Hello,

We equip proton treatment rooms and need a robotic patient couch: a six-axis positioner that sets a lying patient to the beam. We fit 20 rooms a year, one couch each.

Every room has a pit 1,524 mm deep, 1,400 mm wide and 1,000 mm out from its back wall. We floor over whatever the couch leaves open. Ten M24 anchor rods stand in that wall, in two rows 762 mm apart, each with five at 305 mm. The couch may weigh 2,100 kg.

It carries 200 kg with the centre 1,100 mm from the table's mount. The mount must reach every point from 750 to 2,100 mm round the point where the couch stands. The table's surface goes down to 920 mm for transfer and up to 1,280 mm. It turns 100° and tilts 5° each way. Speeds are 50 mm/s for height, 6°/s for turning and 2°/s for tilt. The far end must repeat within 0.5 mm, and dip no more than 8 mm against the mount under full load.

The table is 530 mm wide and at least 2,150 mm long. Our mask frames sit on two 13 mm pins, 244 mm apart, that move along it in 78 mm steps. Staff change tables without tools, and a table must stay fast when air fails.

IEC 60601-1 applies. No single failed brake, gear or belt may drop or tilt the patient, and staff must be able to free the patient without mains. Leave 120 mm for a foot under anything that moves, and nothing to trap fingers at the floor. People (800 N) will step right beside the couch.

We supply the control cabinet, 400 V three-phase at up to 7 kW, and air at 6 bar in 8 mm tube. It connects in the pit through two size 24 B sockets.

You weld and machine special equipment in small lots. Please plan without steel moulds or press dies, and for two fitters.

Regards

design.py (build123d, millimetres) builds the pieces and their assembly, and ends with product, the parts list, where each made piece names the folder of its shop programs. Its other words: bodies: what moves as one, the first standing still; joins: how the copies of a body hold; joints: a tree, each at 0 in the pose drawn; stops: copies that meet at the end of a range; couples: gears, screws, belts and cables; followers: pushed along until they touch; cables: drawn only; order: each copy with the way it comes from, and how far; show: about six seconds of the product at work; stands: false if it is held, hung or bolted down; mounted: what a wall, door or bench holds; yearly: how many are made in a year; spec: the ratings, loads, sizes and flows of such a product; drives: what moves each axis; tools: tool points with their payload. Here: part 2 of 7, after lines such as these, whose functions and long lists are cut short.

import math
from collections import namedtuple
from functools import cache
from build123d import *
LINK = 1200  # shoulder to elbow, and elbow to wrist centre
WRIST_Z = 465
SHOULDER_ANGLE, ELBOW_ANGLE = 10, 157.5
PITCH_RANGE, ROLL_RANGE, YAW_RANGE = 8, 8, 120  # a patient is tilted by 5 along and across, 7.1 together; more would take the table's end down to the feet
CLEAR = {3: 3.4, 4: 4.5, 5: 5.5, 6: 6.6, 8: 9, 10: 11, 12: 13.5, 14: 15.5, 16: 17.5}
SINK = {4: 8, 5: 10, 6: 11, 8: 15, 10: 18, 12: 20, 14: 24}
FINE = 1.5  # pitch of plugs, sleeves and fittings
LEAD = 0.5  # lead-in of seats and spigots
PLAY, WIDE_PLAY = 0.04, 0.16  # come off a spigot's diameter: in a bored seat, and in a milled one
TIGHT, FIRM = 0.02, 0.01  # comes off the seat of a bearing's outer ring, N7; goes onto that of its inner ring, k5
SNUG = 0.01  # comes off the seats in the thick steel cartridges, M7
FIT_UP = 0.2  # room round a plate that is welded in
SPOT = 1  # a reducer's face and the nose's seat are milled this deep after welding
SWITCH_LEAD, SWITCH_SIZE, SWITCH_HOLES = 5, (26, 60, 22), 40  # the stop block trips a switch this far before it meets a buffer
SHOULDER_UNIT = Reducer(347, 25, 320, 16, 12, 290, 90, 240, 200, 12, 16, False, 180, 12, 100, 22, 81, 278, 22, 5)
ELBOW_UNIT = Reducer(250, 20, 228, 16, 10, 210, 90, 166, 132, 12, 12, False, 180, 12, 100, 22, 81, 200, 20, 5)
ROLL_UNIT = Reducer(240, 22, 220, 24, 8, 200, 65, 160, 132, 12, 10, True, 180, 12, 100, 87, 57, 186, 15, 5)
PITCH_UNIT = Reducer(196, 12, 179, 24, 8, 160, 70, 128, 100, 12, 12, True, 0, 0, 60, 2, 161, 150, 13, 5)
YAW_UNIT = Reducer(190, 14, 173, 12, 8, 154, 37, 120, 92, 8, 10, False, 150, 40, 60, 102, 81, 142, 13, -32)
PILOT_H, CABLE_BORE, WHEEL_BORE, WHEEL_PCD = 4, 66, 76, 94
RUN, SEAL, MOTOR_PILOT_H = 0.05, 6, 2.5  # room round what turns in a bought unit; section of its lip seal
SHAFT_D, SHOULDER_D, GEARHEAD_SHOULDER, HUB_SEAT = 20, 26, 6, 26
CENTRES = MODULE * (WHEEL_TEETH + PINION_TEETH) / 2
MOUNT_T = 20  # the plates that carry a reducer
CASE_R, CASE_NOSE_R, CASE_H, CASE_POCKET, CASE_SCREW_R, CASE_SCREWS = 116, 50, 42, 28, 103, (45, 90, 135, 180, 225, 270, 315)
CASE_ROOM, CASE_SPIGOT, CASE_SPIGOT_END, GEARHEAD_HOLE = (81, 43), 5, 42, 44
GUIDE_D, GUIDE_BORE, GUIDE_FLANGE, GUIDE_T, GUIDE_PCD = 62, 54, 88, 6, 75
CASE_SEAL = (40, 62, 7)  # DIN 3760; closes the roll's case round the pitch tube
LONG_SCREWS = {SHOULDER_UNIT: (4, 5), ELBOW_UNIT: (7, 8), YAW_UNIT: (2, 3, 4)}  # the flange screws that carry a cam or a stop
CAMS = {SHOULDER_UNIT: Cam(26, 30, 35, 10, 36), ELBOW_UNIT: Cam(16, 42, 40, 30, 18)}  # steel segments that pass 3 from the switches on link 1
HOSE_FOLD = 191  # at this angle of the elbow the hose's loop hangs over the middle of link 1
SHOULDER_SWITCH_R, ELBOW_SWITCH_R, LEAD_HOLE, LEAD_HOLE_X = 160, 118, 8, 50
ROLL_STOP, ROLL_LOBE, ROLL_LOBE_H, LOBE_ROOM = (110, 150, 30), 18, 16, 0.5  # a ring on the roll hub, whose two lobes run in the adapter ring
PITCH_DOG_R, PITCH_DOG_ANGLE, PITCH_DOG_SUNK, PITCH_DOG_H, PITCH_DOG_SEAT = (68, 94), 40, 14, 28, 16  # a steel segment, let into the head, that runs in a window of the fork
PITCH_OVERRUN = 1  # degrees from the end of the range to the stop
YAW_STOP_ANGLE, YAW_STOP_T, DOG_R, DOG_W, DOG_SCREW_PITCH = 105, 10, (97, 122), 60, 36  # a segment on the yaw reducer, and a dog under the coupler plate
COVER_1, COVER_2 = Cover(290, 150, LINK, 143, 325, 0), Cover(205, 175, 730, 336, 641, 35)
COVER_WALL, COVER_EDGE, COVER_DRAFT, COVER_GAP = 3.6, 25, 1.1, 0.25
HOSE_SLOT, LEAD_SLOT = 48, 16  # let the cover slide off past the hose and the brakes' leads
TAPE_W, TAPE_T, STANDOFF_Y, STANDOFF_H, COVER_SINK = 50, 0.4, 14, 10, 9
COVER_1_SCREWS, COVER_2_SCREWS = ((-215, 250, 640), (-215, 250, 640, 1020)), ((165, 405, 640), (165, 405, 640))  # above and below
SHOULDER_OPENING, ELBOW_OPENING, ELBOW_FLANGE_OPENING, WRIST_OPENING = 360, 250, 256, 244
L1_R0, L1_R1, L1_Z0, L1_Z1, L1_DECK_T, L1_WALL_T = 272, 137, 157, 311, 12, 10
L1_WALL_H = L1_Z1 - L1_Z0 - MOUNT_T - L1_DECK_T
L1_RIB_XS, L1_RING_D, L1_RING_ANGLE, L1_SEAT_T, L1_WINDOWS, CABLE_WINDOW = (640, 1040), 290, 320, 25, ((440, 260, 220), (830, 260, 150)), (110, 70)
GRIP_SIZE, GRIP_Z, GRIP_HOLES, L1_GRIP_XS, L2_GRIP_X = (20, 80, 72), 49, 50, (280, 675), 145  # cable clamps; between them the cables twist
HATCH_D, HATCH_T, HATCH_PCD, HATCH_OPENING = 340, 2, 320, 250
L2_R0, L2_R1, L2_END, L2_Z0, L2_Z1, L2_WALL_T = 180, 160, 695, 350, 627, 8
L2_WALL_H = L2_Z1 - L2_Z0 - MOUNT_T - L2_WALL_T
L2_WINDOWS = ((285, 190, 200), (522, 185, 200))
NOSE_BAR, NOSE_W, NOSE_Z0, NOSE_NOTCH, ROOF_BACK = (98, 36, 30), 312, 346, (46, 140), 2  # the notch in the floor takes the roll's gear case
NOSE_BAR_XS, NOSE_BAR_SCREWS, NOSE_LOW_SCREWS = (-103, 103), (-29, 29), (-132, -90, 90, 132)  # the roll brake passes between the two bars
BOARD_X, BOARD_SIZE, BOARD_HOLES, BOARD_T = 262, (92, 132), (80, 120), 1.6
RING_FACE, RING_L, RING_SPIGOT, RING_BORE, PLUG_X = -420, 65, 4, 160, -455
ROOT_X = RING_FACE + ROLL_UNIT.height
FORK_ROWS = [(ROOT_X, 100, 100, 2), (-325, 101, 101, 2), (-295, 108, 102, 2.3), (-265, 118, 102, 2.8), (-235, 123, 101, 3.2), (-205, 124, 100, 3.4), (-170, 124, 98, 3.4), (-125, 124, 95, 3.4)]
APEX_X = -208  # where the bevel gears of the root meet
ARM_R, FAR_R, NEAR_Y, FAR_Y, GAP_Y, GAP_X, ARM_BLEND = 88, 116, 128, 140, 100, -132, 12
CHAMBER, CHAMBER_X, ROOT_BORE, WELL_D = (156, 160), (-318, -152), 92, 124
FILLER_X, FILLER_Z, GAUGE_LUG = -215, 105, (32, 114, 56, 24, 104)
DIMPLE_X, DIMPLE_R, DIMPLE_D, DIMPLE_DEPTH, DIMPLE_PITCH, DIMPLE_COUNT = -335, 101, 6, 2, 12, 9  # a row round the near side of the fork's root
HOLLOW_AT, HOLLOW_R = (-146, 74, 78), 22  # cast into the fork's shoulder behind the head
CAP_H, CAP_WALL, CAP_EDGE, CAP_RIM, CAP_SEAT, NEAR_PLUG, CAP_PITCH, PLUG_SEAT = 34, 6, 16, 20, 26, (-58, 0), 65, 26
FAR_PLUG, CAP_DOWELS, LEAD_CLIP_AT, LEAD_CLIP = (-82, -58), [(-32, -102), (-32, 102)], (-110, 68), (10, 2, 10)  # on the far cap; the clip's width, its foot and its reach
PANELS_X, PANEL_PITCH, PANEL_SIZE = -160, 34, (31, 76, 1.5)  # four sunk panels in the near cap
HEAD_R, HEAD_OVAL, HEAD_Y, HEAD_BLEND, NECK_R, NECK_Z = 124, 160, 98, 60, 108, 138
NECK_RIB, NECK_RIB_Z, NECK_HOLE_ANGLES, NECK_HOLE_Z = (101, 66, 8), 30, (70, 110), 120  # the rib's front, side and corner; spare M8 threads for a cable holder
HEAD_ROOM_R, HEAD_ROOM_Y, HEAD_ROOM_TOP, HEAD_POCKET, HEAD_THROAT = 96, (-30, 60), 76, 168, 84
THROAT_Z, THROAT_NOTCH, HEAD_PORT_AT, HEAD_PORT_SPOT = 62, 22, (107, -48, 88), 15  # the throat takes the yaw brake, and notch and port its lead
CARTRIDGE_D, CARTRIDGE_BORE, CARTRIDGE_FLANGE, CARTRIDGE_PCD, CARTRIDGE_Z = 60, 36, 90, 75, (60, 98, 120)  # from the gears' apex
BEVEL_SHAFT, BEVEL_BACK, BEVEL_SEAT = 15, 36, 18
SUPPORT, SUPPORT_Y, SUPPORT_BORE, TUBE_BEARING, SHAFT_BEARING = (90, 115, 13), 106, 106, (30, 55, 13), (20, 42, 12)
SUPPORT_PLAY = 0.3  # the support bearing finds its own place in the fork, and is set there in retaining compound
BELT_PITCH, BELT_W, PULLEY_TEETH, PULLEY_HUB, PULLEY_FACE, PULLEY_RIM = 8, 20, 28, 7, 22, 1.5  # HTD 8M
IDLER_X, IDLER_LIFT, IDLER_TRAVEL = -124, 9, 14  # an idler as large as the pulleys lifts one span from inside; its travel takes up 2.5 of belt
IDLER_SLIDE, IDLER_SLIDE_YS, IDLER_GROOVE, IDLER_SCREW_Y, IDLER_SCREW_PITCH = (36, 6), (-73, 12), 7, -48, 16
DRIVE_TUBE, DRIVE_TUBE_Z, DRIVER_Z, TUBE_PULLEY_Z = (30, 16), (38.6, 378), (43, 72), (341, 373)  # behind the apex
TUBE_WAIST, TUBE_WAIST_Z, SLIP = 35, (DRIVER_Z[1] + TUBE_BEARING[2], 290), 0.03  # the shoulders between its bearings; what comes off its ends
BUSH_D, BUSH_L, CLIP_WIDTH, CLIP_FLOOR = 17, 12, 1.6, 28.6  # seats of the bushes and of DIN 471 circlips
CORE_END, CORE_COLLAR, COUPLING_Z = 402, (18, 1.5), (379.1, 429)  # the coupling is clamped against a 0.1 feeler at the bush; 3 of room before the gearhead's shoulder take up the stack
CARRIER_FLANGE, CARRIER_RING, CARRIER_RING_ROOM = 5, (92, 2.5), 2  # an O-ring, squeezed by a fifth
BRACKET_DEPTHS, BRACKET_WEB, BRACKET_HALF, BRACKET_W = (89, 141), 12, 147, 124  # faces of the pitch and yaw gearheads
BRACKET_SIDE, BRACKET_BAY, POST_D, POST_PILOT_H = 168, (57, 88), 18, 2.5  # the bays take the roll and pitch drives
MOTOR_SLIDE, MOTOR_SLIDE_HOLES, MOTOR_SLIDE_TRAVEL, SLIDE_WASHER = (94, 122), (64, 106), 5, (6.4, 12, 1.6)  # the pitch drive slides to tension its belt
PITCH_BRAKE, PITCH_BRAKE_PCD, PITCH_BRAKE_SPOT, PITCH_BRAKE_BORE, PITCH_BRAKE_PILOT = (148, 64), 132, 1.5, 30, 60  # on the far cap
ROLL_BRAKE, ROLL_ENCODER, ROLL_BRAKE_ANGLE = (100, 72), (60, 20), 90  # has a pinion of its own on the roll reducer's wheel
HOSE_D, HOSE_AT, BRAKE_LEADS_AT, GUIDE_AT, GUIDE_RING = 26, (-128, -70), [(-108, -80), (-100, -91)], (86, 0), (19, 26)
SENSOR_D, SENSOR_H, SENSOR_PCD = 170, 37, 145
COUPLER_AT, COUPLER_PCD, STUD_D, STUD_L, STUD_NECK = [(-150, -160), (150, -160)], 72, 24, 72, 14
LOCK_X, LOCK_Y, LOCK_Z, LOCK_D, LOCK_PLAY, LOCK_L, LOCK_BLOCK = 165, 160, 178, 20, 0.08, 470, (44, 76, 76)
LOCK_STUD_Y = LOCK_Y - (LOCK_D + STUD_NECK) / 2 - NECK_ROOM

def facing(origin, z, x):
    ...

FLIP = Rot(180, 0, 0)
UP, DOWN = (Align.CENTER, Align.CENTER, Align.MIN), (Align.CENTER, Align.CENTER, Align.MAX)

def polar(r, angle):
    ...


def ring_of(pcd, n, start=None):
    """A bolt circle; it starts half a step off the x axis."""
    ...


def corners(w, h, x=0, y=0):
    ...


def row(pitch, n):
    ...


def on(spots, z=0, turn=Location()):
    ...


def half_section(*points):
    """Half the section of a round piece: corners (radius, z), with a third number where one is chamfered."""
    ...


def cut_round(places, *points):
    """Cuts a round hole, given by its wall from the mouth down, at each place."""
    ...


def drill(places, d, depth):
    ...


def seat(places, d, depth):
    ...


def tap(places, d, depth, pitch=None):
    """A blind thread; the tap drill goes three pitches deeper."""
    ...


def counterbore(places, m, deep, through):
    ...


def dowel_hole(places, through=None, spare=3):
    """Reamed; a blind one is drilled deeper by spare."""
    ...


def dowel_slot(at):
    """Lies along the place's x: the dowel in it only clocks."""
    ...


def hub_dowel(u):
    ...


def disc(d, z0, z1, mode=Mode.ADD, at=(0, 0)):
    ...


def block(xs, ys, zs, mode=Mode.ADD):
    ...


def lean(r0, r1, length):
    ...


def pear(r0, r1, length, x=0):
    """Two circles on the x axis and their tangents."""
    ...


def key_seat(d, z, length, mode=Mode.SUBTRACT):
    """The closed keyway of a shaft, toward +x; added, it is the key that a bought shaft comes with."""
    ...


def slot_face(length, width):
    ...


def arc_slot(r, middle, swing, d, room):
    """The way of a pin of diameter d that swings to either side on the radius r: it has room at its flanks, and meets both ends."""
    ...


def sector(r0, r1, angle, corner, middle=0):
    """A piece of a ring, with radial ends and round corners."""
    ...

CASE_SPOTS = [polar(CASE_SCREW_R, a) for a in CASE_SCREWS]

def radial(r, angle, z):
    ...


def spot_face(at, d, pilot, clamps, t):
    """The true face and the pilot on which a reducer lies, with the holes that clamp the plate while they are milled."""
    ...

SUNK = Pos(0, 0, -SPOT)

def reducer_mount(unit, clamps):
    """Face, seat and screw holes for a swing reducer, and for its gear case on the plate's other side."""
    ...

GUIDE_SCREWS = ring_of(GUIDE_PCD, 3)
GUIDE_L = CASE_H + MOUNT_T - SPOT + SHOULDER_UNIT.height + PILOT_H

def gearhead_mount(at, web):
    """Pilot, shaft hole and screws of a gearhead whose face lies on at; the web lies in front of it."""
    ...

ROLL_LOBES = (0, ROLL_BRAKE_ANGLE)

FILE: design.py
ROLL_MOUNTS = [Rot(0, 0, a) * Pos(CENTRES, 0, -CASE_H) for a in ROLL_LOBES]  # of the drive and the brake
BRACKET_SCREWS, ROLL_CASE_SCREWS = CASE_SPOTS[::2], CASE_SPOTS[3::2]  # the motor bracket stands on the roll's gear case


def roll_case_outline():
    with BuildSketch() as outline:
        for a in ROLL_LOBES:
            add(pear(CASE_R, CASE_NOSE_R, CENTRES), rotation=a)
    return outline.sketch


def roll_case_room():
    with BuildSketch() as outline:
        Circle(CASE_ROOM[0])
        with Locations(*[polar(CENTRES, a) for a in ROLL_LOBES]):
            Circle(CASE_ROOM[1])
    return outline.sketch


@cache
def make_roll_gear_case():
    """Holds two pinions on the one wheel, the drive's and the brake's."""
    spigot = (ROLL_UNIT.spigot - WIDE_PLAY) / 2
    with BuildPart() as case:
        extrude(roll_case_outline(), amount=-CASE_H)
        revolve(half_section((0, 0), (spigot, 0), (spigot, CASE_SPIGOT, LEAD), (0, CASE_SPIGOT)), Axis.Z)
        extrude(roll_case_room().moved(Pos(0, 0, -CASE_POCKET)), amount=CASE_H, mode=Mode.SUBTRACT)
        for at in ROLL_MOUNTS:
            gearhead_mount(at, CASE_H - CASE_POCKET)
        seat([Pos(0, 0, -CASE_H) * FLIP], CASE_SEAL[1], CASE_H)
        counterbore(on(BRACKET_SCREWS + ROLL_CASE_SCREWS, -CASE_H, FLIP), 6, 7, CASE_H)
    return case.part


@cache
def make_cable_guide():
    with BuildPart() as guide:
        revolve(half_section((GUIDE_BORE / 2, -GUIDE_T, 2), (GUIDE_FLANGE / 2, -GUIDE_T, LEAD), (GUIDE_FLANGE / 2, 0), (GUIDE_D / 2 - 0.1, 0), (GUIDE_D / 2 - 0.1, GUIDE_L, 1), (GUIDE_BORE / 2, GUIDE_L, 1.5)), Axis.Z)
        drill(on(GUIDE_SCREWS), CLEAR[4], GUIDE_T)
    return guide.part


# ---- Link frames: welded boxes
L1_LEAN, L2_LEAN = lean(L1_R0, L1_R1, LINK), lean(L2_R0, L2_R1, L2_END)
L1_SIDE_L, L2_SIDE_L = LINK * math.cos(math.radians(L1_LEAN)), L2_END - 6
(L1_ABOVE, L1_BELOW), (L2_ABOVE, L2_BELOW) = [[[(x, y) for y in (STANDOFF_Y, -STANDOFF_Y) for x in xs] for xs in rows] for rows in (COVER_1_SCREWS, COVER_2_SCREWS)]
BOARD_SPOTS = corners(*BOARD_HOLES, BOARD_X)
ELBOW_SEAT_Z = L2_Z0 + 2 * SPOT - ELBOW_UNIT.height
L1_CLAMPS, SEAT_CLAMPS, L2_CLAMPS = ring_of(400, 6), ring_of(208, 6), ring_of(300, 6)
L1_EARTH, L2_EARTH = Pos(590, -130, MOUNT_T) * Rot(0, 0, 90), Pos(-350, -70, -MOUNT_T) * FLIP
L1_GRIP_SCREWS, L2_GRIP_SCREWS = [[(x, y) for x in xs for y in row(GRIP_HOLES, 2)] for xs in (L1_GRIP_XS, [L2_GRIP_X])]
CAM_ANGLES = {u: 360 * LONG_SCREWS[u][1] / u.n for u in CAMS}  # between their two screws
SHOULDER_SWITCH = Rot(0, 0, CAM_ANGLES[SHOULDER_UNIT] - 90 - SHOULDER_ANGLE) * facing((SHOULDER_SWITCH_R, 0, 0), (0, 0, -1), (0, 1, 0))  # faces its cam over the last 5 degrees of either end
ELBOW_SWITCH = Rot(0, 0, HOSE_FOLD - 180 - CAM_ANGLES[ELBOW_UNIT]) * facing((ELBOW_SWITCH_R, 0, 0), (0, 0, 1), (0, -1, 0))  # faces its cam wherever the hose can touch link 1
LEAD_HOLE_AT = Pos(LEAD_HOLE_X, 0, 0)


def switch_screws(at, z=0):
    return [at * Pos(x, 0, z) for x in row(SWITCH_HOLES, 2)]


def switch_mount(at, t):
    tap(switch_screws(at), 4, 11)
    drill([at * LEAD_HOLE_AT], LEAD_HOLE, t)


def cam_outline(u):
    return sector((u.pcd - CAMS[u].width) / 2, (u.pcd + CAMS[u].width) / 2, CAMS[u].angle, 2)


def cam_screws(u):
    return [polar(u.pcd / 2, a) for a in row(360 / u.n, 2)]


def cam_recesses(u):
    """For the screws' heads. The elbow's cam is no wider than they are, so its recesses run straight across it."""
    width, _, _, _, spot = CAMS[u]
    with BuildSketch() as outline:
        with PolarLocations(u.pcd / 2, 2, -180 / u.n, 720 / u.n):
            SlotCenterToCenter(width + 2, spot) if u is ELBOW_UNIT else Circle(spot / 2)
    return outline.sketch


def switch_cam(u):
    """Lies on a reducer's flange, under two of its screws."""
    _, _, height, low, _ = CAMS[u]
    with BuildPart() as segment:
        extrude(cam_outline(u), amount=height)
        extrude(cam_recesses(u).moved(Pos(0, 0, low)), amount=height - low, mode=Mode.SUBTRACT)
        drill(on(cam_screws(u), low), CLEAR[u.m], low)
    return segment.part


@cache
def make_shoulder_cam():
    """A solid face of 26 x 26 stands between its screws, whose heads stay 16 from the switch."""
    return switch_cam(SHOULDER_UNIT)


@cache
def make_elbow_cam():
    """Its screws' heads lie flush in its face."""
    return switch_cam(ELBOW_UNIT)


def inside_link_1(x):
    """Half the width between the side walls."""
    return (L1_R0 - L1_WALL_T - x * math.sin(math.radians(L1_LEAN))) / math.cos(math.radians(L1_LEAN))


def windows(rows):
    for x, length, width in rows:
        with Locations((x, 0)):
            RectangleRounded(length, width, 40, mode=Mode.SUBTRACT)


def band(r, t, height, angle):
    """A rolled wall, its middle toward +x."""
    with BuildPart() as wall:
        revolve(half_section((r - t, 0), (r, 0), (r, height), (r - t, height)).rotate(Axis.Z, -angle / 2), Axis.Z, angle)
    return wall.part


def strip(length, height, t):
    with BuildPart() as wall:
        block((0, length), (0, height), (0, t))
    return wall.part


@cache
def make_link_1_floor():
    with BuildPart() as floor:
        with BuildSketch():
            add(pear(L1_R0, L1_R1, LINK))
            windows(L1_WINDOWS)
            with Locations((LINK, 0)):
                Circle(100, mode=Mode.SUBTRACT)  # reaches the elbow's screws
        extrude(amount=MOUNT_T)
        spot_face(FLIP, SHOULDER_UNIT.hub, SHOULDER_UNIT.pilot, L1_CLAMPS, MOUNT_T)
        drill(on(ring_of(SHOULDER_UNIT.hub_pcd, SHOULDER_UNIT.hub_n), MOUNT_T), CLEAR[SHOULDER_UNIT.hub_m], MOUNT_T)
        dowel_hole([hub_dowel(SHOULDER_UNIT) * FLIP], MOUNT_T)
        tap(on(L1_BELOW, 0, FLIP), 4, 11)
        tap([L1_EARTH], 6, 11)
        drill(on(L1_GRIP_SCREWS, MOUNT_T), CLEAR[6], MOUNT_T)
        switch_mount(SHOULDER_SWITCH, MOUNT_T)
    return floor.part


@cache
def make_link_1_deck():
    with BuildPart() as deck:
        with BuildSketch():
            add(pear(L1_R0, L1_R1, LINK))
            Circle(HATCH_OPENING / 2, mode=Mode.SUBTRACT)
            with Locations((LINK, 0)):
                Circle(ELBOW_UNIT.flange / 2 - 1, mode=Mode.SUBTRACT)
        extrude(amount=L1_DECK_T)
        drill(on(L1_ABOVE + ring_of(HATCH_PCD, 6), L1_DECK_T), 4, L1_DECK_T)
    return deck.part


@cache
def make_hatch():
    with BuildPart() as hatch:
        disc(HATCH_D, 0, HATCH_T)
        drill(on(ring_of(HATCH_PCD, 6), HATCH_T), CLEAR[4], HATCH_T)
    return hatch.part


@cache
def make_link_1_side():
    return strip(L1_SIDE_L, L1_WALL_H, L1_WALL_T)


@cache
def make_shoulder_band():
    return band(L1_R0, L1_WALL_T, L1_WALL_H, 180 + 2 * L1_LEAN)


@cache
def make_elbow_band():
    return band(L1_R1, L1_WALL_T, L1_WALL_H, 180 - 2 * L1_LEAN)


@cache
def make_hub_ring():
    """Ties floor and deck round the shoulder's screws; the cables leave through its gap."""
    return band(L1_RING_D / 2, L1_WALL_T, L1_WALL_H, L1_RING_ANGLE)


def rib(x):
    half = inside_link_1(x + L1_WALL_T) - FIT_UP / 2
    with BuildPart() as plate:
        with BuildSketch():
            Rectangle(2 * half, L1_WALL_H)
            with Locations((0, -12)):
                RectangleRounded(*CABLE_WINDOW, 20, mode=Mode.SUBTRACT)
        extrude(amount=L1_WALL_T)
    return plate.part


@cache
def make_middle_rib():
    return rib(L1_RIB_XS[0])


@cache
def make_end_rib():
    return rib(L1_RIB_XS[1])


@cache
def make_elbow_seat():
    with BuildPart() as plate:
        with BuildSketch():
            add(pear(L1_R0 - L1_WALL_T - FIT_UP / 2, L1_R1 - L1_WALL_T - FIT_UP / 2, LINK, -LINK))
            with Locations((L1_RIB_XS[1] + L1_WALL_T - LINK, 0)):
                Rectangle(LINK, LINK, align=(Align.MIN, Align.CENTER), mode=Mode.INTERSECT)
        extrude(amount=-L1_SEAT_T)
        spot_face(Pos(), ELBOW_UNIT.hub, ELBOW_UNIT.pilot, SEAT_CLAMPS, L1_SEAT_T)
        drill(on(ring_of(ELBOW_UNIT.hub_pcd, ELBOW_UNIT.hub_n)), CLEAR[ELBOW_UNIT.hub_m], L1_SEAT_T)
        dowel_hole([hub_dowel(ELBOW_UNIT) * SUNK])
        switch_mount(ELBOW_SWITCH, L1_SEAT_T)
    return plate.part


def link_2_outline(way, end):
    with BuildSketch() as outline:
        add(pear(L2_R0, L2_R1, L2_END))
        with Locations((end, 0)):
            Rectangle(LINK, LINK, align=(Align.MAX, Align.CENTER), mode=Mode.INTERSECT)
    return outline.sketch if way > 0 else outline.sketch.rotate(Axis.Z, 180)


L2_FLOOR_POSTS = on([(-x, y) for x, y in L2_BELOW]) + on([(-x, y) for x, y in BOARD_SPOTS], -MOUNT_T, FLIP)


def l2_floor_end(y):
    return facing((-L2_END, y, -MOUNT_T / 2), (-1, 0, 0), (0, 1, 0))


@cache
def make_link_2_floor():
    """Drawn as the reducer sees it: z points down and the link runs toward -x."""
    with BuildPart() as floor:
        extrude(link_2_outline(-1, L2_END), amount=-MOUNT_T)
        with BuildSketch():
            with Locations((-L2_WINDOWS[1][0], 0)):
                RectangleRounded(*L2_WINDOWS[1][1:], 40)
            with Locations((-L2_END, 0)):
                RectangleRounded(2 * NOSE_NOTCH[0], NOSE_NOTCH[1], 4)
        extrude(amount=-MOUNT_T, mode=Mode.SUBTRACT)
        reducer_mount(ELBOW_UNIT, L2_CLAMPS)
        tap(L2_FLOOR_POSTS, 4, 11)
        tap([L2_EARTH], 6, 11)
        tap([l2_floor_end(y) for y in NOSE_LOW_SCREWS], 10, 24)
    return floor.part


@cache
def make_link_2_roof():
    with BuildPart() as roof:
        with BuildSketch():
            add(link_2_outline(1, L2_END - ROOF_BACK))
            add(pear(60, CASE_R + 6, CENTRES, -CENTRES), mode=Mode.SUBTRACT)  # lets the elbow drive in
            windows(L2_WINDOWS)
        extrude(amount=L2_WALL_T)
        drill(on(L2_ABOVE, L2_WALL_T), 4, L2_WALL_T)
        drill(on(L2_GRIP_SCREWS, L2_WALL_T), CLEAR[6], L2_WALL_T)
    return roof.part


@cache
def make_link_2_side():
    return strip(L2_SIDE_L, L2_WALL_H, L2_WALL_T)


@cache
def make_link_2_band():
    return band(L2_R0, L2_WALL_T, L2_WALL_H, 180 + 2 * L2_LEAN)


@cache
def make_nose_bar():
    with BuildPart() as bar:
        Box(*NOSE_BAR, align=DOWN)
        drill(on([(x, 0) for x in NOSE_BAR_SCREWS]), 10, NOSE_BAR[2])
        dowel_hole([Pos()], spare=0.1)
    return bar.part


NOSE_BAR_Z = L2_Z1 - L2_WALL_T - NOSE_BAR[1] / 2
NOSE_SCREWS = [(x + dx, NOSE_BAR_Z - WRIST_Z) for x in NOSE_BAR_XS for dx in NOSE_BAR_SCREWS] + [(x, L2_Z0 + MOUNT_T / 2 - WRIST_Z) for x in NOSE_LOW_SCREWS]
NOSE_DOWELS = [(x, NOSE_BAR_Z - WRIST_Z) for x in NOSE_BAR_XS]
NOSE_DOWEL_SLOT = Pos(*NOSE_DOWELS[1], -MOUNT_T) * FLIP


@cache
def make_nose_plate():
    """Both faces are milled. The origin lies on the roll axis, in the face toward the wrist."""
    with BuildPart() as plate:
        with BuildSketch():
            with Locations((0, (NOSE_Z0 + L2_Z1) / 2 - WRIST_Z)):
                RectangleRounded(NOSE_W, L2_Z1 - NOSE_Z0, 30)
        extrude(amount=-MOUNT_T)
        seat([Pos()], ROLL_UNIT.spigot, MOUNT_T)
        drill(on(ring_of(ROLL_UNIT.pcd, ROLL_UNIT.n) + BRAKE_LEADS_AT), 8, MOUNT_T)
        drill(on(BRACKET_SCREWS + ROLL_CASE_SCREWS), 6, MOUNT_T)
        dowel_hole(on(NOSE_DOWELS[:1]), MOUNT_T)
        dowel_slot(NOSE_DOWEL_SLOT)
        counterbore(on(NOSE_SCREWS), 10, 11, MOUNT_T)
        drill(on([HOSE_AT]), 25, MOUNT_T)  # M25 x 1.5
    return plate.part


@cache
def make_feedback_board():
    with BuildPart() as board:
        with BuildSketch():
            RectangleRounded(*BOARD_SIZE, 3)
        extrude(amount=BOARD_T)
        drill(on(corners(*BOARD_HOLES), BOARD_T), 4.3, BOARD_T)
    return board.part


SLOPE = math.tan(math.radians(COVER_DRAFT))


@cache
def cover_body(cover, inset, start=COVER_GAP):
    """One half of a link's skin, on the side of +y, less inset all over."""
    far, middle = 2 * cover.r0, (cover.z0 + cover.z1) / 2
    with BuildPart() as body:
        with BuildSketch() as plan:
            add(pear(cover.r0 - inset, cover.r1 - inset, cover.length))
            if cover.nose:
                end = cover.length - inset
                Polygon((end + far * SLOPE, -far), (end + far, -far), (end + far, far), (end - far * SLOPE, far), align=None, mode=Mode.SUBTRACT)
                fillet(plan.vertices().sort_by(Axis.X)[-2:], cover.nose - inset)
        extrude(amount=middle)
        split(bisect_by=Plane((0, 0, cover.z0 + inset), z_dir=(0, -SLOPE, 1)))
        split(bisect_by=Plane.XZ.offset(COVER_EDGE), keep=Keep.BOTTOM)
        fillet(body.faces().sort_by(Axis.Z)[0].edges().sort_by(Axis.Y)[1:], COVER_EDGE - inset)
        mirror(about=Plane.XY.offset(middle))
        split(bisect_by=Plane.XZ.offset(-start), keep=Keep.BOTTOM)
    return body.part


def cover_openings(cover, way):
    """Place, width, and how far each is drawn out into a slot."""
    if not cover.nose:
        return [(Pos(0, 0, cover.z0 - 1) * FLIP, SHOULDER_OPENING, 0), (Pos(LINK, 0, cover.z1 + 1), ELBOW_OPENING, 0)]
    nose = facing((cover.length + 1, 0, WRIST_Z), (1, 0, 0), (0, 1, 0))
    return [(Pos(0, 0, cover.z0 - 1) * FLIP, ELBOW_FLANGE_OPENING, 0), (nose, WRIST_OPENING, 0)] + [(nose * Pos(*at), d, HOSE_SLOT) for at, d in ((HOSE_AT, HOSE_D + 6), (BRAKE_LEADS_AT[1], LEAD_SLOT))] * (way < 0)


def cover_screws(cover):
    """Where the countersunk heads lie, a little under the skin."""
    above, below = (L2_ABOVE, L2_BELOW) if cover.nose else (L1_ABOVE, L1_BELOW)
    sunk = STANDOFF_Y * SLOPE + 0.2
    return on(above, cover.z1 - sunk) + on(below, cover.z0 + sunk, FLIP)


def cover_half(cover, way):
    with BuildPart() as half:
        add(cover_body(cover, 0))
        add(cover_body(cover, COVER_WALL, -1), mode=Mode.SUBTRACT)
        if way < 0:
            mirror(half.part, Plane.XZ, mode=Mode.REPLACE)
        for at, d, slot in cover_openings(cover, way):
            extrude(slot_face(slot + d, d).moved(at * Pos(slot / 2, 0, 0)), amount=-COVER_EDGE - 1, mode=Mode.SUBTRACT) if slot else drill([at], d, COVER_EDGE + 1)
        cut_round(cover_screws(cover), (COVER_SINK / 2 + 1, 1), (CLEAR[4] / 2, (CLEAR[4] - COVER_SINK) / 2), (CLEAR[4] / 2, -6))
    return half.part


@cache
def make_link_1_left_cover():
    return cover_half(COVER_1, 1)


@cache
def make_link_1_right_cover():
    return cover_half(COVER_1, -1)


@cache
def make_link_2_left_cover():
    return cover_half(COVER_2, 1)


@cache
def make_link_2_right_cover():
    return cover_half(COVER_2, -1)


def seam_tape(cover):
    with BuildPart() as tape:
        add(cover_body(cover, -TAPE_T, 0))
        add(cover_body(cover, 0, -1), mode=Mode.SUBTRACT)
        block((-LINK, 2 * LINK), (0, TAPE_W / 2), (cover.z0 + COVER_EDGE + 2, cover.z1 + 1), Mode.INTERSECT)
        if cover.nose:
            block((cover.length / 2, LINK), (0, TAPE_W), (0, WRIST_Z + WRIST_OPENING / 2), Mode.SUBTRACT)
        else:
            block((LINK - ELBOW_OPENING / 2, 2 * LINK), (0, TAPE_W), (0, cover.z1 + 1), Mode.SUBTRACT)
        mirror(about=Plane.XZ)
    return tape.part


@cache
def make_link_1_tape():
    return seam_tape(COVER_1)


@cache
def make_link_2_tape():
    return seam_tape(COVER_2)


# ---- Wrist
def side_face(y, way, x=0):
    """A frame on the plane y that looks outward: x along the wrist, z along way * y."""
    return facing((x, y, 0), (0, way, 0), (1, 0, 0))


def fork_section(x, half_y, half_z, n):
    """A full oval across the wrist; n = 2 is an ellipse, and more is squarer."""
    rounded = lambda v: math.copysign(abs(v) ** (2 / n), v)
    return Face(Wire([Edge.make_spline([Vector(x, half_y * rounded(s), half_z * rounded(c)) for c, s in (polar(1, 180 + a) for a in range(0, 360, 15))], periodic=True, parameters=list(range(25)))]))


def arm_outline(r, inset=0):
    return pear(ARM_R - inset, r - inset, -APEX_X, APEX_X)


def cap_screws(r):
    """Fourteen screws round the rim of an oval cover."""
    rear, front = ARM_R - 12, r - (12 if r == ARM_R else 9)
    along = [(-k * CAP_PITCH, front + (front - rear) * k * CAP_PITCH / APEX_X) for k in range(4)]
    half = [polar(front, 45), *along, (APEX_X + polar(rear, 135)[0], polar(rear, 135)[1])]
    return [(front, 0), *half, (APEX_X - rear, 0), *[(x, -y) for x, y in half]]


CARTRIDGE_SCREWS = ring_of(CARTRIDGE_PCD, 4)
PULLEY_R = BELT_PITCH * PULLEY_TEETH / (2 * math.pi)
IDLER_SCREWS = [(IDLER_X + x, IDLER_SCREW_Y) for x in row(IDLER_SCREW_PITCH, 2)]
DIMPLES = [Rot(a, 0, 0) * side_face(DIMPLE_R, 1, DIMPLE_X) for a in row(DIMPLE_PITCH, DIMPLE_COUNT)]
PITCH_SEAT_Y = -FAR_Y + 22
PITCH_HUB_Y = PITCH_SEAT_Y - PITCH_UNIT.t + PITCH_UNIT.height
PITCH_DOG_SCREWS = [polar(sum(PITCH_DOG_R) / 2, 180 + a) for a in row(PITCH_DOG_ANGLE / 2, 2)]


def pitch_dog_outline(room=0):
    with BuildSketch() as outline:
        add(sector(*PITCH_DOG_R, PITCH_DOG_ANGLE, 4.5, 180))
        if room:
            offset(amount=room)
    return outline.sketch


def pitch_window():
    """The dog meets its ends flat."""
    return sector(PITCH_DOG_R[0] - 1, PITCH_DOG_R[1] + 1, PITCH_DOG_ANGLE + 2 * (PITCH_RANGE + PITCH_OVERRUN), 5.3, 180)


def idler_groove():
    (low, high), width = IDLER_SLIDE_YS, IDLER_SLIDE[0] + 0.4
    with BuildSketch() as outline:
        with Locations((IDLER_X, IDLER_LIFT + (low + high) / 2)):
            RectangleRounded(width, high - low + IDLER_TRAVEL, 6.5)
    return outline.sketch


def fork_hollow():
    with BuildPart() as hollow:
        with Locations(HOLLOW_AT):
            Cone(HOLLOW_R, HOLLOW_R + 3, 30, align=UP)
        fillet(hollow.edges().sort_by(Axis.Z)[0], 5)
    return hollow.part


def fork_gap():
    """The room between the arms, with its draft up and down from the parting."""
    with BuildPart() as gap:
        for z in (-130, 0, 130):
            with BuildSketch(Plane.XY.offset(z)):
                with Locations((GAP_X - abs(z) * math.tan(math.radians(5)), 0)):
                    RectangleRounded(400, 2 * (GAP_Y + abs(z) * math.tan(math.radians(1.5))), 16, align=(Align.MIN, Align.CENTER))
        loft(ruled=True)
    return gap.part


def fork_chamber():
    with BuildPart() as room:
        with BuildSketch(Plane.YZ.offset(CHAMBER_X[0])):
            RectangleRounded(*CHAMBER, 55)
        extrude(amount=CHAMBER_X[1] - CHAMBER_X[0])
        fillet(room.edges().group_by(Axis.X)[0] + room.edges().group_by(Axis.X)[-1], 14)
    return room.part


def fork_wells():
    """Cast round the cartridges' flanges"""
    with BuildPart() as well:
        disc(WELL_D, CARTRIDGE_Z[1] - NEAR_Y + 2.5, 45)
        fillet(well.edges().filter_by(GeomType.CIRCLE), 8)
    return [side_face(y, way, APEX_X) * well.part for y, way in ((NEAR_Y, 1), (-FAR_Y, -1))]


@cache
def fork_body():
    """The fork's outer form."""
    with BuildPart() as body:
        loft([fork_section(*r) for r in FORK_ROWS])
        for r, y, way, width in ((ARM_R, NEAR_Y, 1, NEAR_Y), (FAR_R, FAR_Y, -1, FAR_Y - 60)):
            extrude(arm_outline(r).moved(side_face(way * y, way)), amount=-width)
            fillet([e for e in body.edges().filter_by(GeomType.BSPLINE) if (e @ 0.5).X < APEX_X - 72 and way * (e @ 0.5).Y > 60], ARM_BLEND)
        add(fork_gap(), mode=Mode.SUBTRACT)
        x, y, length, width, low = GAUGE_LUG
        with BuildSketch(Plane((x, y, -low))):  # the lug on which the pitch axis is mastered
            RectangleRounded(length - 4, width - 4, 3)
        extrude(amount=48, taper=-2)
        with Locations((FILLER_X, 0, FILLER_Z)):  # the filler's boss; its face is milled for the plug
            Cone(21, 18, 20, align=DOWN)
        fillet(body.edges(Select.LAST).filter_by(GeomType.BSPLINE), 3)
        add(fork_hollow(), mode=Mode.SUBTRACT)
    return body.part


@cache
def make_fork():
    root = facing((ROOT_X, 0, 0), (-1, 0, 0), (0, 1, 0))
    near, far = side_face(NEAR_Y, 1), side_face(-FAR_Y, -1)
    with BuildPart() as fork:
        add(fork_body())
        add([fork_chamber(), *fork_wells()], mode=Mode.SUBTRACT)
        seat([root], ROLL_UNIT.pilot, PILOT_H + CARRIER_FLANGE + CARRIER_RING_ROOM)
        drill([root], ROOT_BORE, 60)
        tap([root * at for at in on(ring_of(ROLL_UNIT.hub_pcd, ROLL_UNIT.hub_n))], 10, 28)
        dowel_slot(root * hub_dowel(ROLL_UNIT))
        for face, r in ((near, ARM_R), (far, FAR_R)):
            deep = NEAR_Y - CARTRIDGE_Z[1]
            drill([face * Pos(APEX_X, 0, 0)], CARTRIDGE_FLANGE + 2, deep)
            seat([face * Pos(APEX_X, 0, -deep)], CARTRIDGE_D, 50)
            tap([face * Pos(APEX_X, 0, -deep) * at for at in on(CARTRIDGE_SCREWS)], 6, 12)
            tap([face * at for at in on(cap_screws(r))], 6, 12)
            extrude(idler_groove().moved(face), amount=-IDLER_GROOVE, mode=Mode.SUBTRACT)
            tap([face * at for at in on(IDLER_SCREWS, -IDLER_GROOVE)], 6, 14)
        dowel_hole([far * at for at in on(CAP_DOWELS)])
        seat([near], SUPPORT[1] + SUPPORT_PLAY, NEAR_Y - SUPPORT_Y)
        drill([near], SUPPORT_BORE, 40)
        extrude(pitch_window().moved(near), amount=GAP_Y - NEAR_Y - 5, mode=Mode.SUBTRACT)
        drill([far], PITCH_UNIT.flange + 2, FAR_Y + PITCH_SEAT_Y)
        seat([side_face(PITCH_SEAT_Y, -1)], PITCH_UNIT.body, 30)
        drill([side_face(PITCH_SEAT_Y, -1) * at for at in on(ring_of(PITCH_UNIT.pcd, PITCH_UNIT.n))], 8, 30)
        drill([Pos(FILLER_X, 0, FILLER_Z)], 16, 40)  # M16 x 1.5
        cut_round(DIMPLES, (DIMPLE_D / 2, 0), (DIMPLE_D / 2, -DIMPLE_DEPTH), (0, -DIMPLE_DEPTH - DIMPLE_D / 2 * math.tan(math.radians(31))))
    return fork.part


CAP_DRAFT = CAP_H * math.tan(math.radians(2))


def cap_body(r):
    """An oval cover's outer form, with its joint face on z = 0."""
    with BuildPart() as cap:
        loft([arm_outline(r), arm_outline(r, CAP_DRAFT).moved(Pos(0, 0, CAP_H))])
        fillet(cap.edges().group_by(Axis.Z)[-1], CAP_EDGE)
    return cap.part


def cap_room(r):
    rim = CAP_RIM if r == ARM_R else 17
    with BuildPart() as room:
        loft([pear(ARM_R - CAP_RIM - inset, r - rim - inset, -APEX_X, APEX_X).moved(Pos(0, 0, z)) for inset, z in ((0, 0), (CAP_DRAFT, CAP_H - CAP_WALL))])
        fillet(room.edges().group_by(Axis.Z)[-1], 6)
        with Locations(cap_plug(r) * Pos(0, 0, 3 - CAP_WALL)):  # the plug's boss
            Cone(15, 17, 9, align=DOWN, mode=Mode.SUBTRACT)
        fillet(room.edges().filter_by(GeomType.CIRCLE).filter_by(lambda e: abs(e.radius - 17) < 0.01), 3)
    return room.part


def cap_plug(r):
    return Pos(*(NEAR_PLUG if r == ARM_R else FAR_PLUG), CAP_H - 3)


HOSE_GUIDE_SCREWS = [(GUIDE_AT[0], y) for y in row(24, 2)]
PITCH_BRAKE_SCREWS = ring_of(PITCH_BRAKE_PCD, 3, 0)
CAP_DOWEL_HOLE, CAP_DOWEL_SLOT = on(CAP_DOWELS, 0, FLIP * Rot(0, 0, 90))


def cap_panels():
    with BuildSketch() as outline:
        with Locations(*[(PANELS_X + x, 0) for x in row(PANEL_PITCH, 4)]):
            RectangleRounded(*PANEL_SIZE[:2], 3.5)
    return outline.sketch


def side_cap(r):
    with BuildPart() as cap:
        add(cap_body(r))
        add(cap_room(r), mode=Mode.SUBTRACT)
        counterbore(on(cap_screws(r), CAP_H), 6, CAP_H - CAP_SEAT, CAP_H)
        cut_round([cap_plug(r)], (PLUG_SEAT / 2, 3), (PLUG_SEAT / 2, 0), (8, 0), (8, -CAP_H / 2))  # M16 x 1.5
        if r == ARM_R:
            extrude(cap_panels().moved(Pos(0, 0, CAP_H)), amount=-PANEL_SIZE[2], mode=Mode.SUBTRACT)
        else:
            drill(on(HOSE_GUIDE_SCREWS + [LEAD_CLIP_AT], CAP_H), 4, CAP_WALL + 1)
            drill([Pos(0, 0, CAP_H)], PITCH_BRAKE[0] + 2, PITCH_BRAKE_SPOT)
            seat([Pos(0, 0, CAP_H - PITCH_BRAKE_SPOT)], PITCH_BRAKE_PILOT, CAP_WALL)  # with the two dowels, it centres the brake within 0.1
            dowel_hole([CAP_DOWEL_HOLE])
            dowel_slot(CAP_DOWEL_SLOT)
            drill(on(PITCH_BRAKE_SCREWS, CAP_H), CLEAR[6], CAP_WALL + 1)
    return cap.part


@cache
def make_near_cap():
    return side_cap(ARM_R)


@cache
def make_far_cap():
    return side_cap(FAR_R)


def head_room():
    with BuildPart() as room:
        with BuildSketch(Plane.XZ.offset(-HEAD_ROOM_Y[1])) as outline:
            Circle(HEAD_ROOM_R)
            with Locations((0, HEAD_ROOM_TOP)):
                Rectangle(3 * HEAD_R, HEAD_R, align=(Align.CENTER, Align.MIN), mode=Mode.SUBTRACT)
            fillet(outline.vertices().group_by(Axis.Y)[-1], 30)
        extrude(amount=HEAD_ROOM_Y[1] - HEAD_ROOM_Y[0])
        fillet(room.faces().sort_by(Axis.Y)[0].edges() + room.faces().sort_by(Axis.Y)[-1].edges(), 10)
    return room.part

@cache
def head_body(half_width=HEAD_Y, top=NECK_Z):
    """A ball about the pitch axis that flows into a neck about the yaw axis."""
    with BuildPart() as body:
        with BuildSketch():
            Ellipse(HEAD_R, HEAD_OVAL)
            split(bisect_by=Plane.YZ)
        revolve(axis=Axis.Y)
        disc(2 * NECK_R, 0, top)
        fillet(body.edges().filter_by(GeomType.BSPLINE), HEAD_BLEND)
        front, side, corner = NECK_RIB
        with BuildSketch(Plane.XY.offset(NECK_RIB_Z)) as ribs:  # one each side of the neck's front
            Polygon((0, -side), (front - 2, -side), (front, 0), (front - 2, side), (0, side), align=None)
            fillet(ribs.vertices().group_by(Axis.X)[1], corner)
        extrude(amount=top - NECK_RIB_Z)
        Box(3 * HEAD_R, 2 * half_width, 3 * HEAD_R, mode=Mode.INTERSECT)
    return body.part


NECK_HOLES = [radial(NECK_R, a, NECK_HOLE_Z) for a in NECK_HOLE_ANGLES]
HEAD_PORT, THROAT_NOTCH_AT = radial(*HEAD_PORT_AT), polar(HEAD_THROAT / 2, HEAD_PORT_AT[1])


@cache
def make_head():
    near, far, top = side_face(HEAD_Y, 1), side_face(PITCH_HUB_Y, -1), Pos(0, 0, NECK_Z)
    with BuildPart() as head:
        add(head_body())
        add(head_room(), mode=Mode.SUBTRACT)
        seat([near], CARTRIDGE_D, 40)
        tap([near * at for at in on(CARTRIDGE_SCREWS)], 6, 12)
        extrude(pitch_dog_outline(PLAY).moved(near), amount=-PITCH_DOG_SUNK, mode=Mode.SUBTRACT)
        drill([near * at for at in on(PITCH_DOG_SCREWS)], 10, 40)
        tap(NECK_HOLES, 8, 10)
        drill([side_face(-HEAD_Y, -1)], HEAD_POCKET, HEAD_Y + PITCH_HUB_Y)
        seat([far], PITCH_UNIT.pilot, 32)
        drill([far * at for at in on(ring_of(PITCH_UNIT.hub_pcd, PITCH_UNIT.hub_n))], PITCH_UNIT.hub_m, 32)
        dowel_slot(far * hub_dowel(PITCH_UNIT))
        seat([top], YAW_UNIT.spigot, YAW_UNIT.deep + 1)
        drill([top], HEAD_THROAT, NECK_Z - THROAT_Z)
        drill([top * Pos(*THROAT_NOTCH_AT)], THROAT_NOTCH, NECK_Z - THROAT_Z)
        cut_round([HEAD_PORT], (HEAD_PORT_SPOT / 2, 10), (HEAD_PORT_SPOT / 2, 0), (4, 0), (4, -9), (3.375, -9), (3.375, HEAD_THROAT / 2 - HEAD_PORT_AT[0]))  # M8
        tap([top * at for at in on(ring_of(YAW_UNIT.pcd, YAW_UNIT.n))], 8, 19)
    return head.part


@cache
def make_pitch_dog():
    """The drive's peak puts 44 kN on it: 105 MPa on the window's end, and 122 on the wall of its pocket."""
    with BuildPart() as dog:
        extrude(pitch_dog_outline().moved(Pos(0, 0, -PITCH_DOG_SUNK)), amount=PITCH_DOG_SUNK + PITCH_DOG_H)
        chamfer(dog.edges().group_by(Axis.Z)[0], LEAD)
        counterbore(on(PITCH_DOG_SCREWS, PITCH_DOG_H), 10, PITCH_DOG_H - PITCH_DOG_SEAT, PITCH_DOG_SUNK + PITCH_DOG_H)
    return dog.part


RING_PLUG = radial(ROLL_UNIT.flange / 2 - 3, 0, PLUG_X - RING_FACE)
RING_TURN, LOBE_ANGLES, LOBE_Z = 360 / ROLL_UNIT.n, (90, 270), -ROLL_UNIT.deep - 2


def lobe_pockets():
    return [arc_slot(RING_BORE / 2, a - RING_TURN, ROLL_RANGE, ROLL_LOBE, LOBE_ROOM) for a in LOBE_ANGLES]


@cache
def make_adapter_ring():
    r, spigot = ROLL_UNIT.flange / 2, ROLL_UNIT.spigot / 2
    with BuildPart() as ring:
        revolve(half_section((spigot, 0, LEAD), (r, 0, 1), (r, -RING_L, 1), (spigot - WIDE_PLAY / 2, -RING_L), (spigot - WIDE_PLAY / 2, -RING_L - RING_SPIGOT, LEAD),
                             (RING_BORE / 2, -RING_L - RING_SPIGOT, LEAD), (RING_BORE / 2, -ROLL_UNIT.deep - 2), (spigot, -ROLL_UNIT.deep - 2)), Axis.Z)
        drill(on(ring_of(ROLL_UNIT.pcd, ROLL_UNIT.n)), CLEAR[8], RING_L)
        for pocket in lobe_pockets():
            extrude(pocket.moved(Pos(0, 0, LOBE_Z)), amount=ROLL_LOBE_H + 2, dir=(0, 0, -1), mode=Mode.SUBTRACT)
        drill([RING_PLUG * Pos(0, 0, 4)], 24, 4)
        tap([RING_PLUG], 16, 15, FINE)  # greases the closed room of the roll's spur gears
        drill([RING_PLUG], 8, 45)
    return ring.part


def roll_stop_outline():
    with BuildSketch() as outline:
        Circle(ROLL_STOP[1] / 2)
        with Locations(Rot(0, 0, LOBE_ANGLES[0])):
            SlotCenterToCenter(RING_BORE, ROLL_LOBE)
        fillet(outline.vertices().filter_by(lambda v: math.hypot(v.X, v.Y) < ROLL_STOP[1] / 2 + 0.1 and abs(v.X) < ROLL_LOBE), 5.5)
    return outline.sketch


@cache
def make_roll_stop():
    """Lies behind the roll hub, under the hub's screws."""
    bore, outside, t = ROLL_STOP
    with BuildPart() as stop:
        disc(outside, -t, 0)
        extrude(roll_stop_outline().moved(Pos(0, 0, -t)), amount=ROLL_LOBE_H)
        seat([Pos()], bore, t)
        drill(on(ring_of(ROLL_UNIT.hub_pcd, ROLL_UNIT.hub_n)), CLEAR[ROLL_UNIT.hub_m], t)
    return stop.part


YAW_STOP_SCREWS = [polar(YAW_UNIT.pcd / 2, a) for a in row(360 / YAW_UNIT.n, len(LONG_SCREWS[YAW_UNIT]))]


@cache
def make_yaw_stop():
    """Lies on the yaw reducer's flange; the dog meets its two ends flat."""
    apex = DOG_W / 2 / math.sin(math.radians(YAW_RANGE))
    x, y = polar(2 * DOG_R[1], 180 - YAW_RANGE)
    with BuildPart() as stop:
        with BuildSketch():
            Circle(DOG_R[1])
            Circle(YAW_UNIT.body / 2 + LEAD, mode=Mode.SUBTRACT)
            Polygon((apex, 0), (apex + x, -y), (apex + x, y), align=None, mode=Mode.INTERSECT)
        extrude(amount=YAW_STOP_T)
        drill(on(YAW_STOP_SCREWS, YAW_STOP_T), CLEAR[YAW_UNIT.m], YAW_STOP_T)
    return stop.part


CARRIER_Z = (DRIVER_Z[1], APEX_X - ROOT_X - PILOT_H)
CARRIER_OUTSIDE = [(35, CARRIER_Z[0], 1), (35, CARRIER_Z[1] - 32), ((ROOT_BORE - WIDE_PLAY) / 2, CARRIER_Z[1] - 32, 1), ((ROOT_BORE - WIDE_PLAY) / 2, CARRIER_Z[1] - CARRIER_FLANGE),
                   (ROLL_UNIT.pilot / 2 - 0.2, CARRIER_Z[1] - CARRIER_FLANGE), (ROLL_UNIT.pilot / 2 - 0.2, CARRIER_Z[1], LEAD)]
CARRIER_BORE = [((TUBE_BEARING[1] - TIGHT) / 2, CARRIER_Z[0], LEAD), ((TUBE_BEARING[1] - TIGHT) / 2, CARRIER_Z[0] + TUBE_BEARING[2]), (24, CARRIER_Z[0] + TUBE_BEARING[2]), (24, CARRIER_Z[1], LEAD)]


@cache
def make_bearing_carrier():
    """An O-ring in the fork presses it onto the roll hub, as the gears' thrust does; z runs back from the gears' apex."""
    with BuildPart() as carrier:
        revolve(half_section(*CARRIER_OUTSIDE, *CARRIER_BORE[::-1]), Axis.Z)
    return carrier.part


@cache
def make_cartridge():
    """Carries a bevel shaft on two ball bearings; z runs out from the gears' apex."""
    (z0, z1, z2), r, outside, width = CARTRIDGE_Z, CARTRIDGE_D / 2 - PLAY / 2, SHAFT_BEARING[1] - SNUG, SHAFT_BEARING[2]
    flange = (CARTRIDGE_FLANGE + FIRM) / 2  # the head's cartridge carries the support bearing on it
    with BuildPart() as housing:
        revolve(half_section((outside / 2, z0, LEAD), (r, z0, 1), (r, z1), (flange, z1, LEAD), (flange, z2, LEAD), (outside / 2, z2, LEAD),
                             (outside / 2, z2 - width), (CARTRIDGE_BORE / 2, z2 - width), (CARTRIDGE_BORE / 2, z0 + width), (outside / 2, z0 + width)), Axis.Z)
        counterbore(on(CARTRIDGE_SCREWS, z2), 6, 7, z2 - z1)
    return housing.part


SPACER_L = CARTRIDGE_Z[2] - CARTRIDGE_Z[0] - 2 * SHAFT_BEARING[2]


@cache
def make_bearing_spacer():
    """Between the inner rings, so that the pulley's screw doesn't clamp through the balls."""
    with BuildPart() as spacer:
        revolve(half_section((SHAFT_D / 2 + 0.1, 0, 0.3), (SHOULDER_D / 2, 0, 0.3), (SHOULDER_D / 2, SPACER_L, 0.3), (SHAFT_D / 2 + 0.1, SPACER_L, 0.3)), Axis.Z)
    return spacer.part


BEVEL_TIP, BEVEL_SHAFT_END = BEVEL_BACK - BEVEL_SEAT + 0.5, CARTRIDGE_Z[2] + HUB_SEAT - 0.5
BEVEL_KEY = (BEVEL_BACK - BEVEL_SEAT / 2, 14)
PULLEY_KEY = (CARTRIDGE_Z[2] + HUB_SEAT / 2, 20)
TUBE_KEYS = ((sum(DRIVER_Z) / 2, 20), (sum(TUBE_PULLEY_Z) / 2, 20))
CORE_KEYS = (BEVEL_KEY, (CORE_END - 11, 14))


@cache
def make_bevel_shaft():
    with BuildPart() as shaft:
        revolve(half_section((0, BEVEL_TIP), (BEVEL_SHAFT / 2, BEVEL_TIP, LEAD), (BEVEL_SHAFT / 2, BEVEL_BACK), (SHOULDER_D / 2, BEVEL_BACK, LEAD), (SHOULDER_D / 2, CARTRIDGE_Z[0], LEAD),
                             ((SHAFT_D + FIRM) / 2, CARTRIDGE_Z[0]), ((SHAFT_D + FIRM) / 2, BEVEL_SHAFT_END, LEAD), (0, BEVEL_SHAFT_END)), Axis.Z)
        key_seat(BEVEL_SHAFT, *BEVEL_KEY)
        key_seat(SHAFT_D, *PULLEY_KEY)
        tap([Pos(0, 0, BEVEL_TIP) * FLIP], 5, 12)
        tap([Pos(0, 0, BEVEL_SHAFT_END)], 6, 16)
    return shaft.part


CLIP_ZS = (DRIVER_Z[0] - 1.5, TUBE_PULLEY_Z[1])
CLIP_GROOVES = ((DRIVER_Z[0] - CLIP_WIDTH, DRIVER_Z[0]), (TUBE_PULLEY_Z[1], TUBE_PULLEY_Z[1] + CLIP_WIDTH))


TUBE_SPACER_Z = (TUBE_WAIST_Z[1] + TUBE_BEARING[2], TUBE_PULLEY_Z[0])


@cache
def make_pitch_tube():
    """Only the front bearing's seat is tight; gear, rear bearing and pulley slide on, and the rear bearing is set in retaining compound."""
    (outside, bore), (z0, z1), (front, rear) = DRIVE_TUBE, DRIVE_TUBE_Z, TUBE_WAIST_Z
    slip, tight = (outside - SLIP) / 2, (outside + FIRM) / 2
    with BuildPart() as tube:
        revolve(half_section((BUSH_D / 2, z0, 0.3), (slip, z0, LEAD), (slip, DRIVER_Z[1]), (tight, DRIVER_Z[1]), (tight, front), (TUBE_WAIST / 2, front, LEAD), (TUBE_WAIST / 2, rear, LEAD), (slip, rear),
                             (slip, z1, LEAD), (BUSH_D / 2, z1, 0.3), (BUSH_D / 2, z1 - BUSH_L), (bore / 2, z1 - BUSH_L), (bore / 2, z0 + BUSH_L), (BUSH_D / 2, z0 + BUSH_L)), Axis.Z)
        for a, b in CLIP_GROOVES:
            revolve(half_section((CLIP_FLOOR / 2, a), (outside, a), (outside, b), (CLIP_FLOOR / 2, b)), Axis.Z, mode=Mode.SUBTRACT)
        for z, length in TUBE_KEYS:
            key_seat(outside, z, length)
    return tube.part


SPACER_NOSE = (37, 3)  # bears on the inner ring alone


@cache
def make_tube_spacer():
    """Between the rear bearing and the pulley; the gear case's seal runs on it."""
    (z0, z1), bore, r, (nose, high) = TUBE_SPACER_Z, DRIVE_TUBE[0] / 2 + RUN, CASE_SEAL[0] / 2, SPACER_NOSE
    with BuildPart() as spacer:
        revolve(half_section((bore, z0, 0.3), (nose / 2, z0), (nose / 2, z0 + high), (r, z0 + high), (r, z1, 1.5), (bore, z1, 0.3)), Axis.Z)
    return spacer.part


@cache
def make_yaw_shaft():
    with BuildPart() as shaft:
        revolve(half_section((0, BEVEL_TIP), (BEVEL_SHAFT / 2, BEVEL_TIP, LEAD), (BEVEL_SHAFT / 2, CORE_END, LEAD), (0, CORE_END)), Axis.Z)
        disc(CORE_COLLAR[0], BEVEL_BACK, BEVEL_BACK + CORE_COLLAR[1])
        for z, length in CORE_KEYS:
            key_seat(BEVEL_SHAFT, z, length)
        tap([Pos(0, 0, BEVEL_TIP) * FLIP], 5, 12)
    return shaft.part


BRACKET_MOUNTS = [Pos(x, 0, -depth) for x, depth in zip((-CENTRES, 0), BRACKET_DEPTHS)]
MOTOR_SLIDE_SPOTS = corners(*MOTOR_SLIDE_HOLES, -CENTRES)


def bracket_plate():
    with BuildSketch() as outline:
        Rectangle(BRACKET_SIDE, BRACKET_SIDE)
        Rectangle(BRACKET_HALF, BRACKET_W, align=(Align.MAX, Align.CENTER))
        fillet(outline.vertices(), 10.5)
        with PolarLocations(BRACKET_BAY[0], 2):
            RectangleRounded(BRACKET_SIDE, BRACKET_BAY[1], 10.5, align=(Align.MIN, Align.CENTER), mode=Mode.SUBTRACT)
        with Locations(polar(CENTRES, ROLL_BRAKE_ANGLE)):
            Circle(ROLL_BRAKE[0] / 2 + 2, mode=Mode.SUBTRACT)
    return outline.sketch


def screw_slots(spots, travel, angle=0):
    with BuildSketch() as outline:
        with Locations(*spots):
            SlotCenterToCenter(travel, CLEAR[6], rotation=angle)
    return outline.sketch


def bracket_tower():
    with BuildSketch() as outline:
        Rectangle(110, 82)
    return outline.sketch


def bracket_room():
    """For the coupling; open above and below."""
    with BuildSketch() as outline:
        RectangleRounded(84, 86, 11)
    return outline.sketch


@cache
def make_motor_bracket():
    """Carries the pitch and yaw drives on four posts. With its screws out it slides back inside link 2, and the belt comes off."""
    pitch, yaw = BRACKET_DEPTHS
    with BuildPart() as bracket:
        for outline, z0, z1 in ((bracket_plate(), pitch, pitch + BRACKET_WEB), (bracket_tower(), pitch, yaw)):
            extrude(outline.moved(Pos(0, 0, -z0)), amount=z0 - z1)
        for spot in BRACKET_SCREWS:
            disc(POST_D, -CASE_H, -pitch, at=spot)
            disc(SINK[6] - WIDE_PLAY, -CASE_H, POST_PILOT_H - CASE_H, at=spot)
        extrude(bracket_room().moved(Pos(0, 0, BRACKET_WEB - yaw)), amount=yaw, mode=Mode.SUBTRACT)
        gearhead_mount(BRACKET_MOUNTS[1], BRACKET_WEB)
        extrude(screw_slots(MOTOR_SLIDE_SPOTS, MOTOR_SLIDE_TRAVEL), amount=-yaw, mode=Mode.SUBTRACT)
        drill(on(BRACKET_SCREWS), CLEAR[6], yaw)
    return bracket.part


@cache
def make_motor_slide():
    """Carries the pitch drive. Its four screws hold 4800 N in the bracket's slots; the belt pulls with 1400 at most."""
    with BuildPart() as slide:
        with BuildSketch():
            RectangleRounded(*MOTOR_SLIDE, 6)
        extrude(amount=BRACKET_WEB)
        gearhead_mount(Pos(), BRACKET_WEB)
        drill(on(corners(*MOTOR_SLIDE_HOLES), BRACKET_WEB), 6, BRACKET_WEB)
    return slide.part


@cache
def make_idler_slide():
    """Runs in a groove of the fork; the origin lies under the idler. Its two screws hold 2400 N; the belt pushes with 320 at most."""
    (width, t), (low, high) = IDLER_SLIDE, IDLER_SLIDE_YS
    with BuildPart() as slide:
        with BuildSketch():
            with Locations((0, low)):
                RectangleRounded(width, high - low, 7, align=(Align.CENTER, Align.MIN))
            add(screw_slots([(x - IDLER_X, y - IDLER_LIFT) for x, y in IDLER_SCREWS], IDLER_TRAVEL, 90), mode=Mode.SUBTRACT)
        extrude(amount=t)
        drill([Pos(0, 0, t)], 6, t)
    return slide.part


# ---- Coupler
STUDS = COUPLER_AT + [(x, LOCK_STUD_Y) for x in (-LOCK_X, LOCK_X)]
LOCK_BLOCK_Y = LOCK_Y - 10
LOCK_SCREWS = corners(LOCK_BLOCK[0] - 14, LOCK_BLOCK[1] - 14)
BLOCK_DOWELS = [(0, y) for y in row(LOCK_BLOCK[1] - 14, 2)]  # they keep the two blocks' bores in line
SENSOR_DOWEL = Pos(SENSOR_PCD / 2, 0, 0)
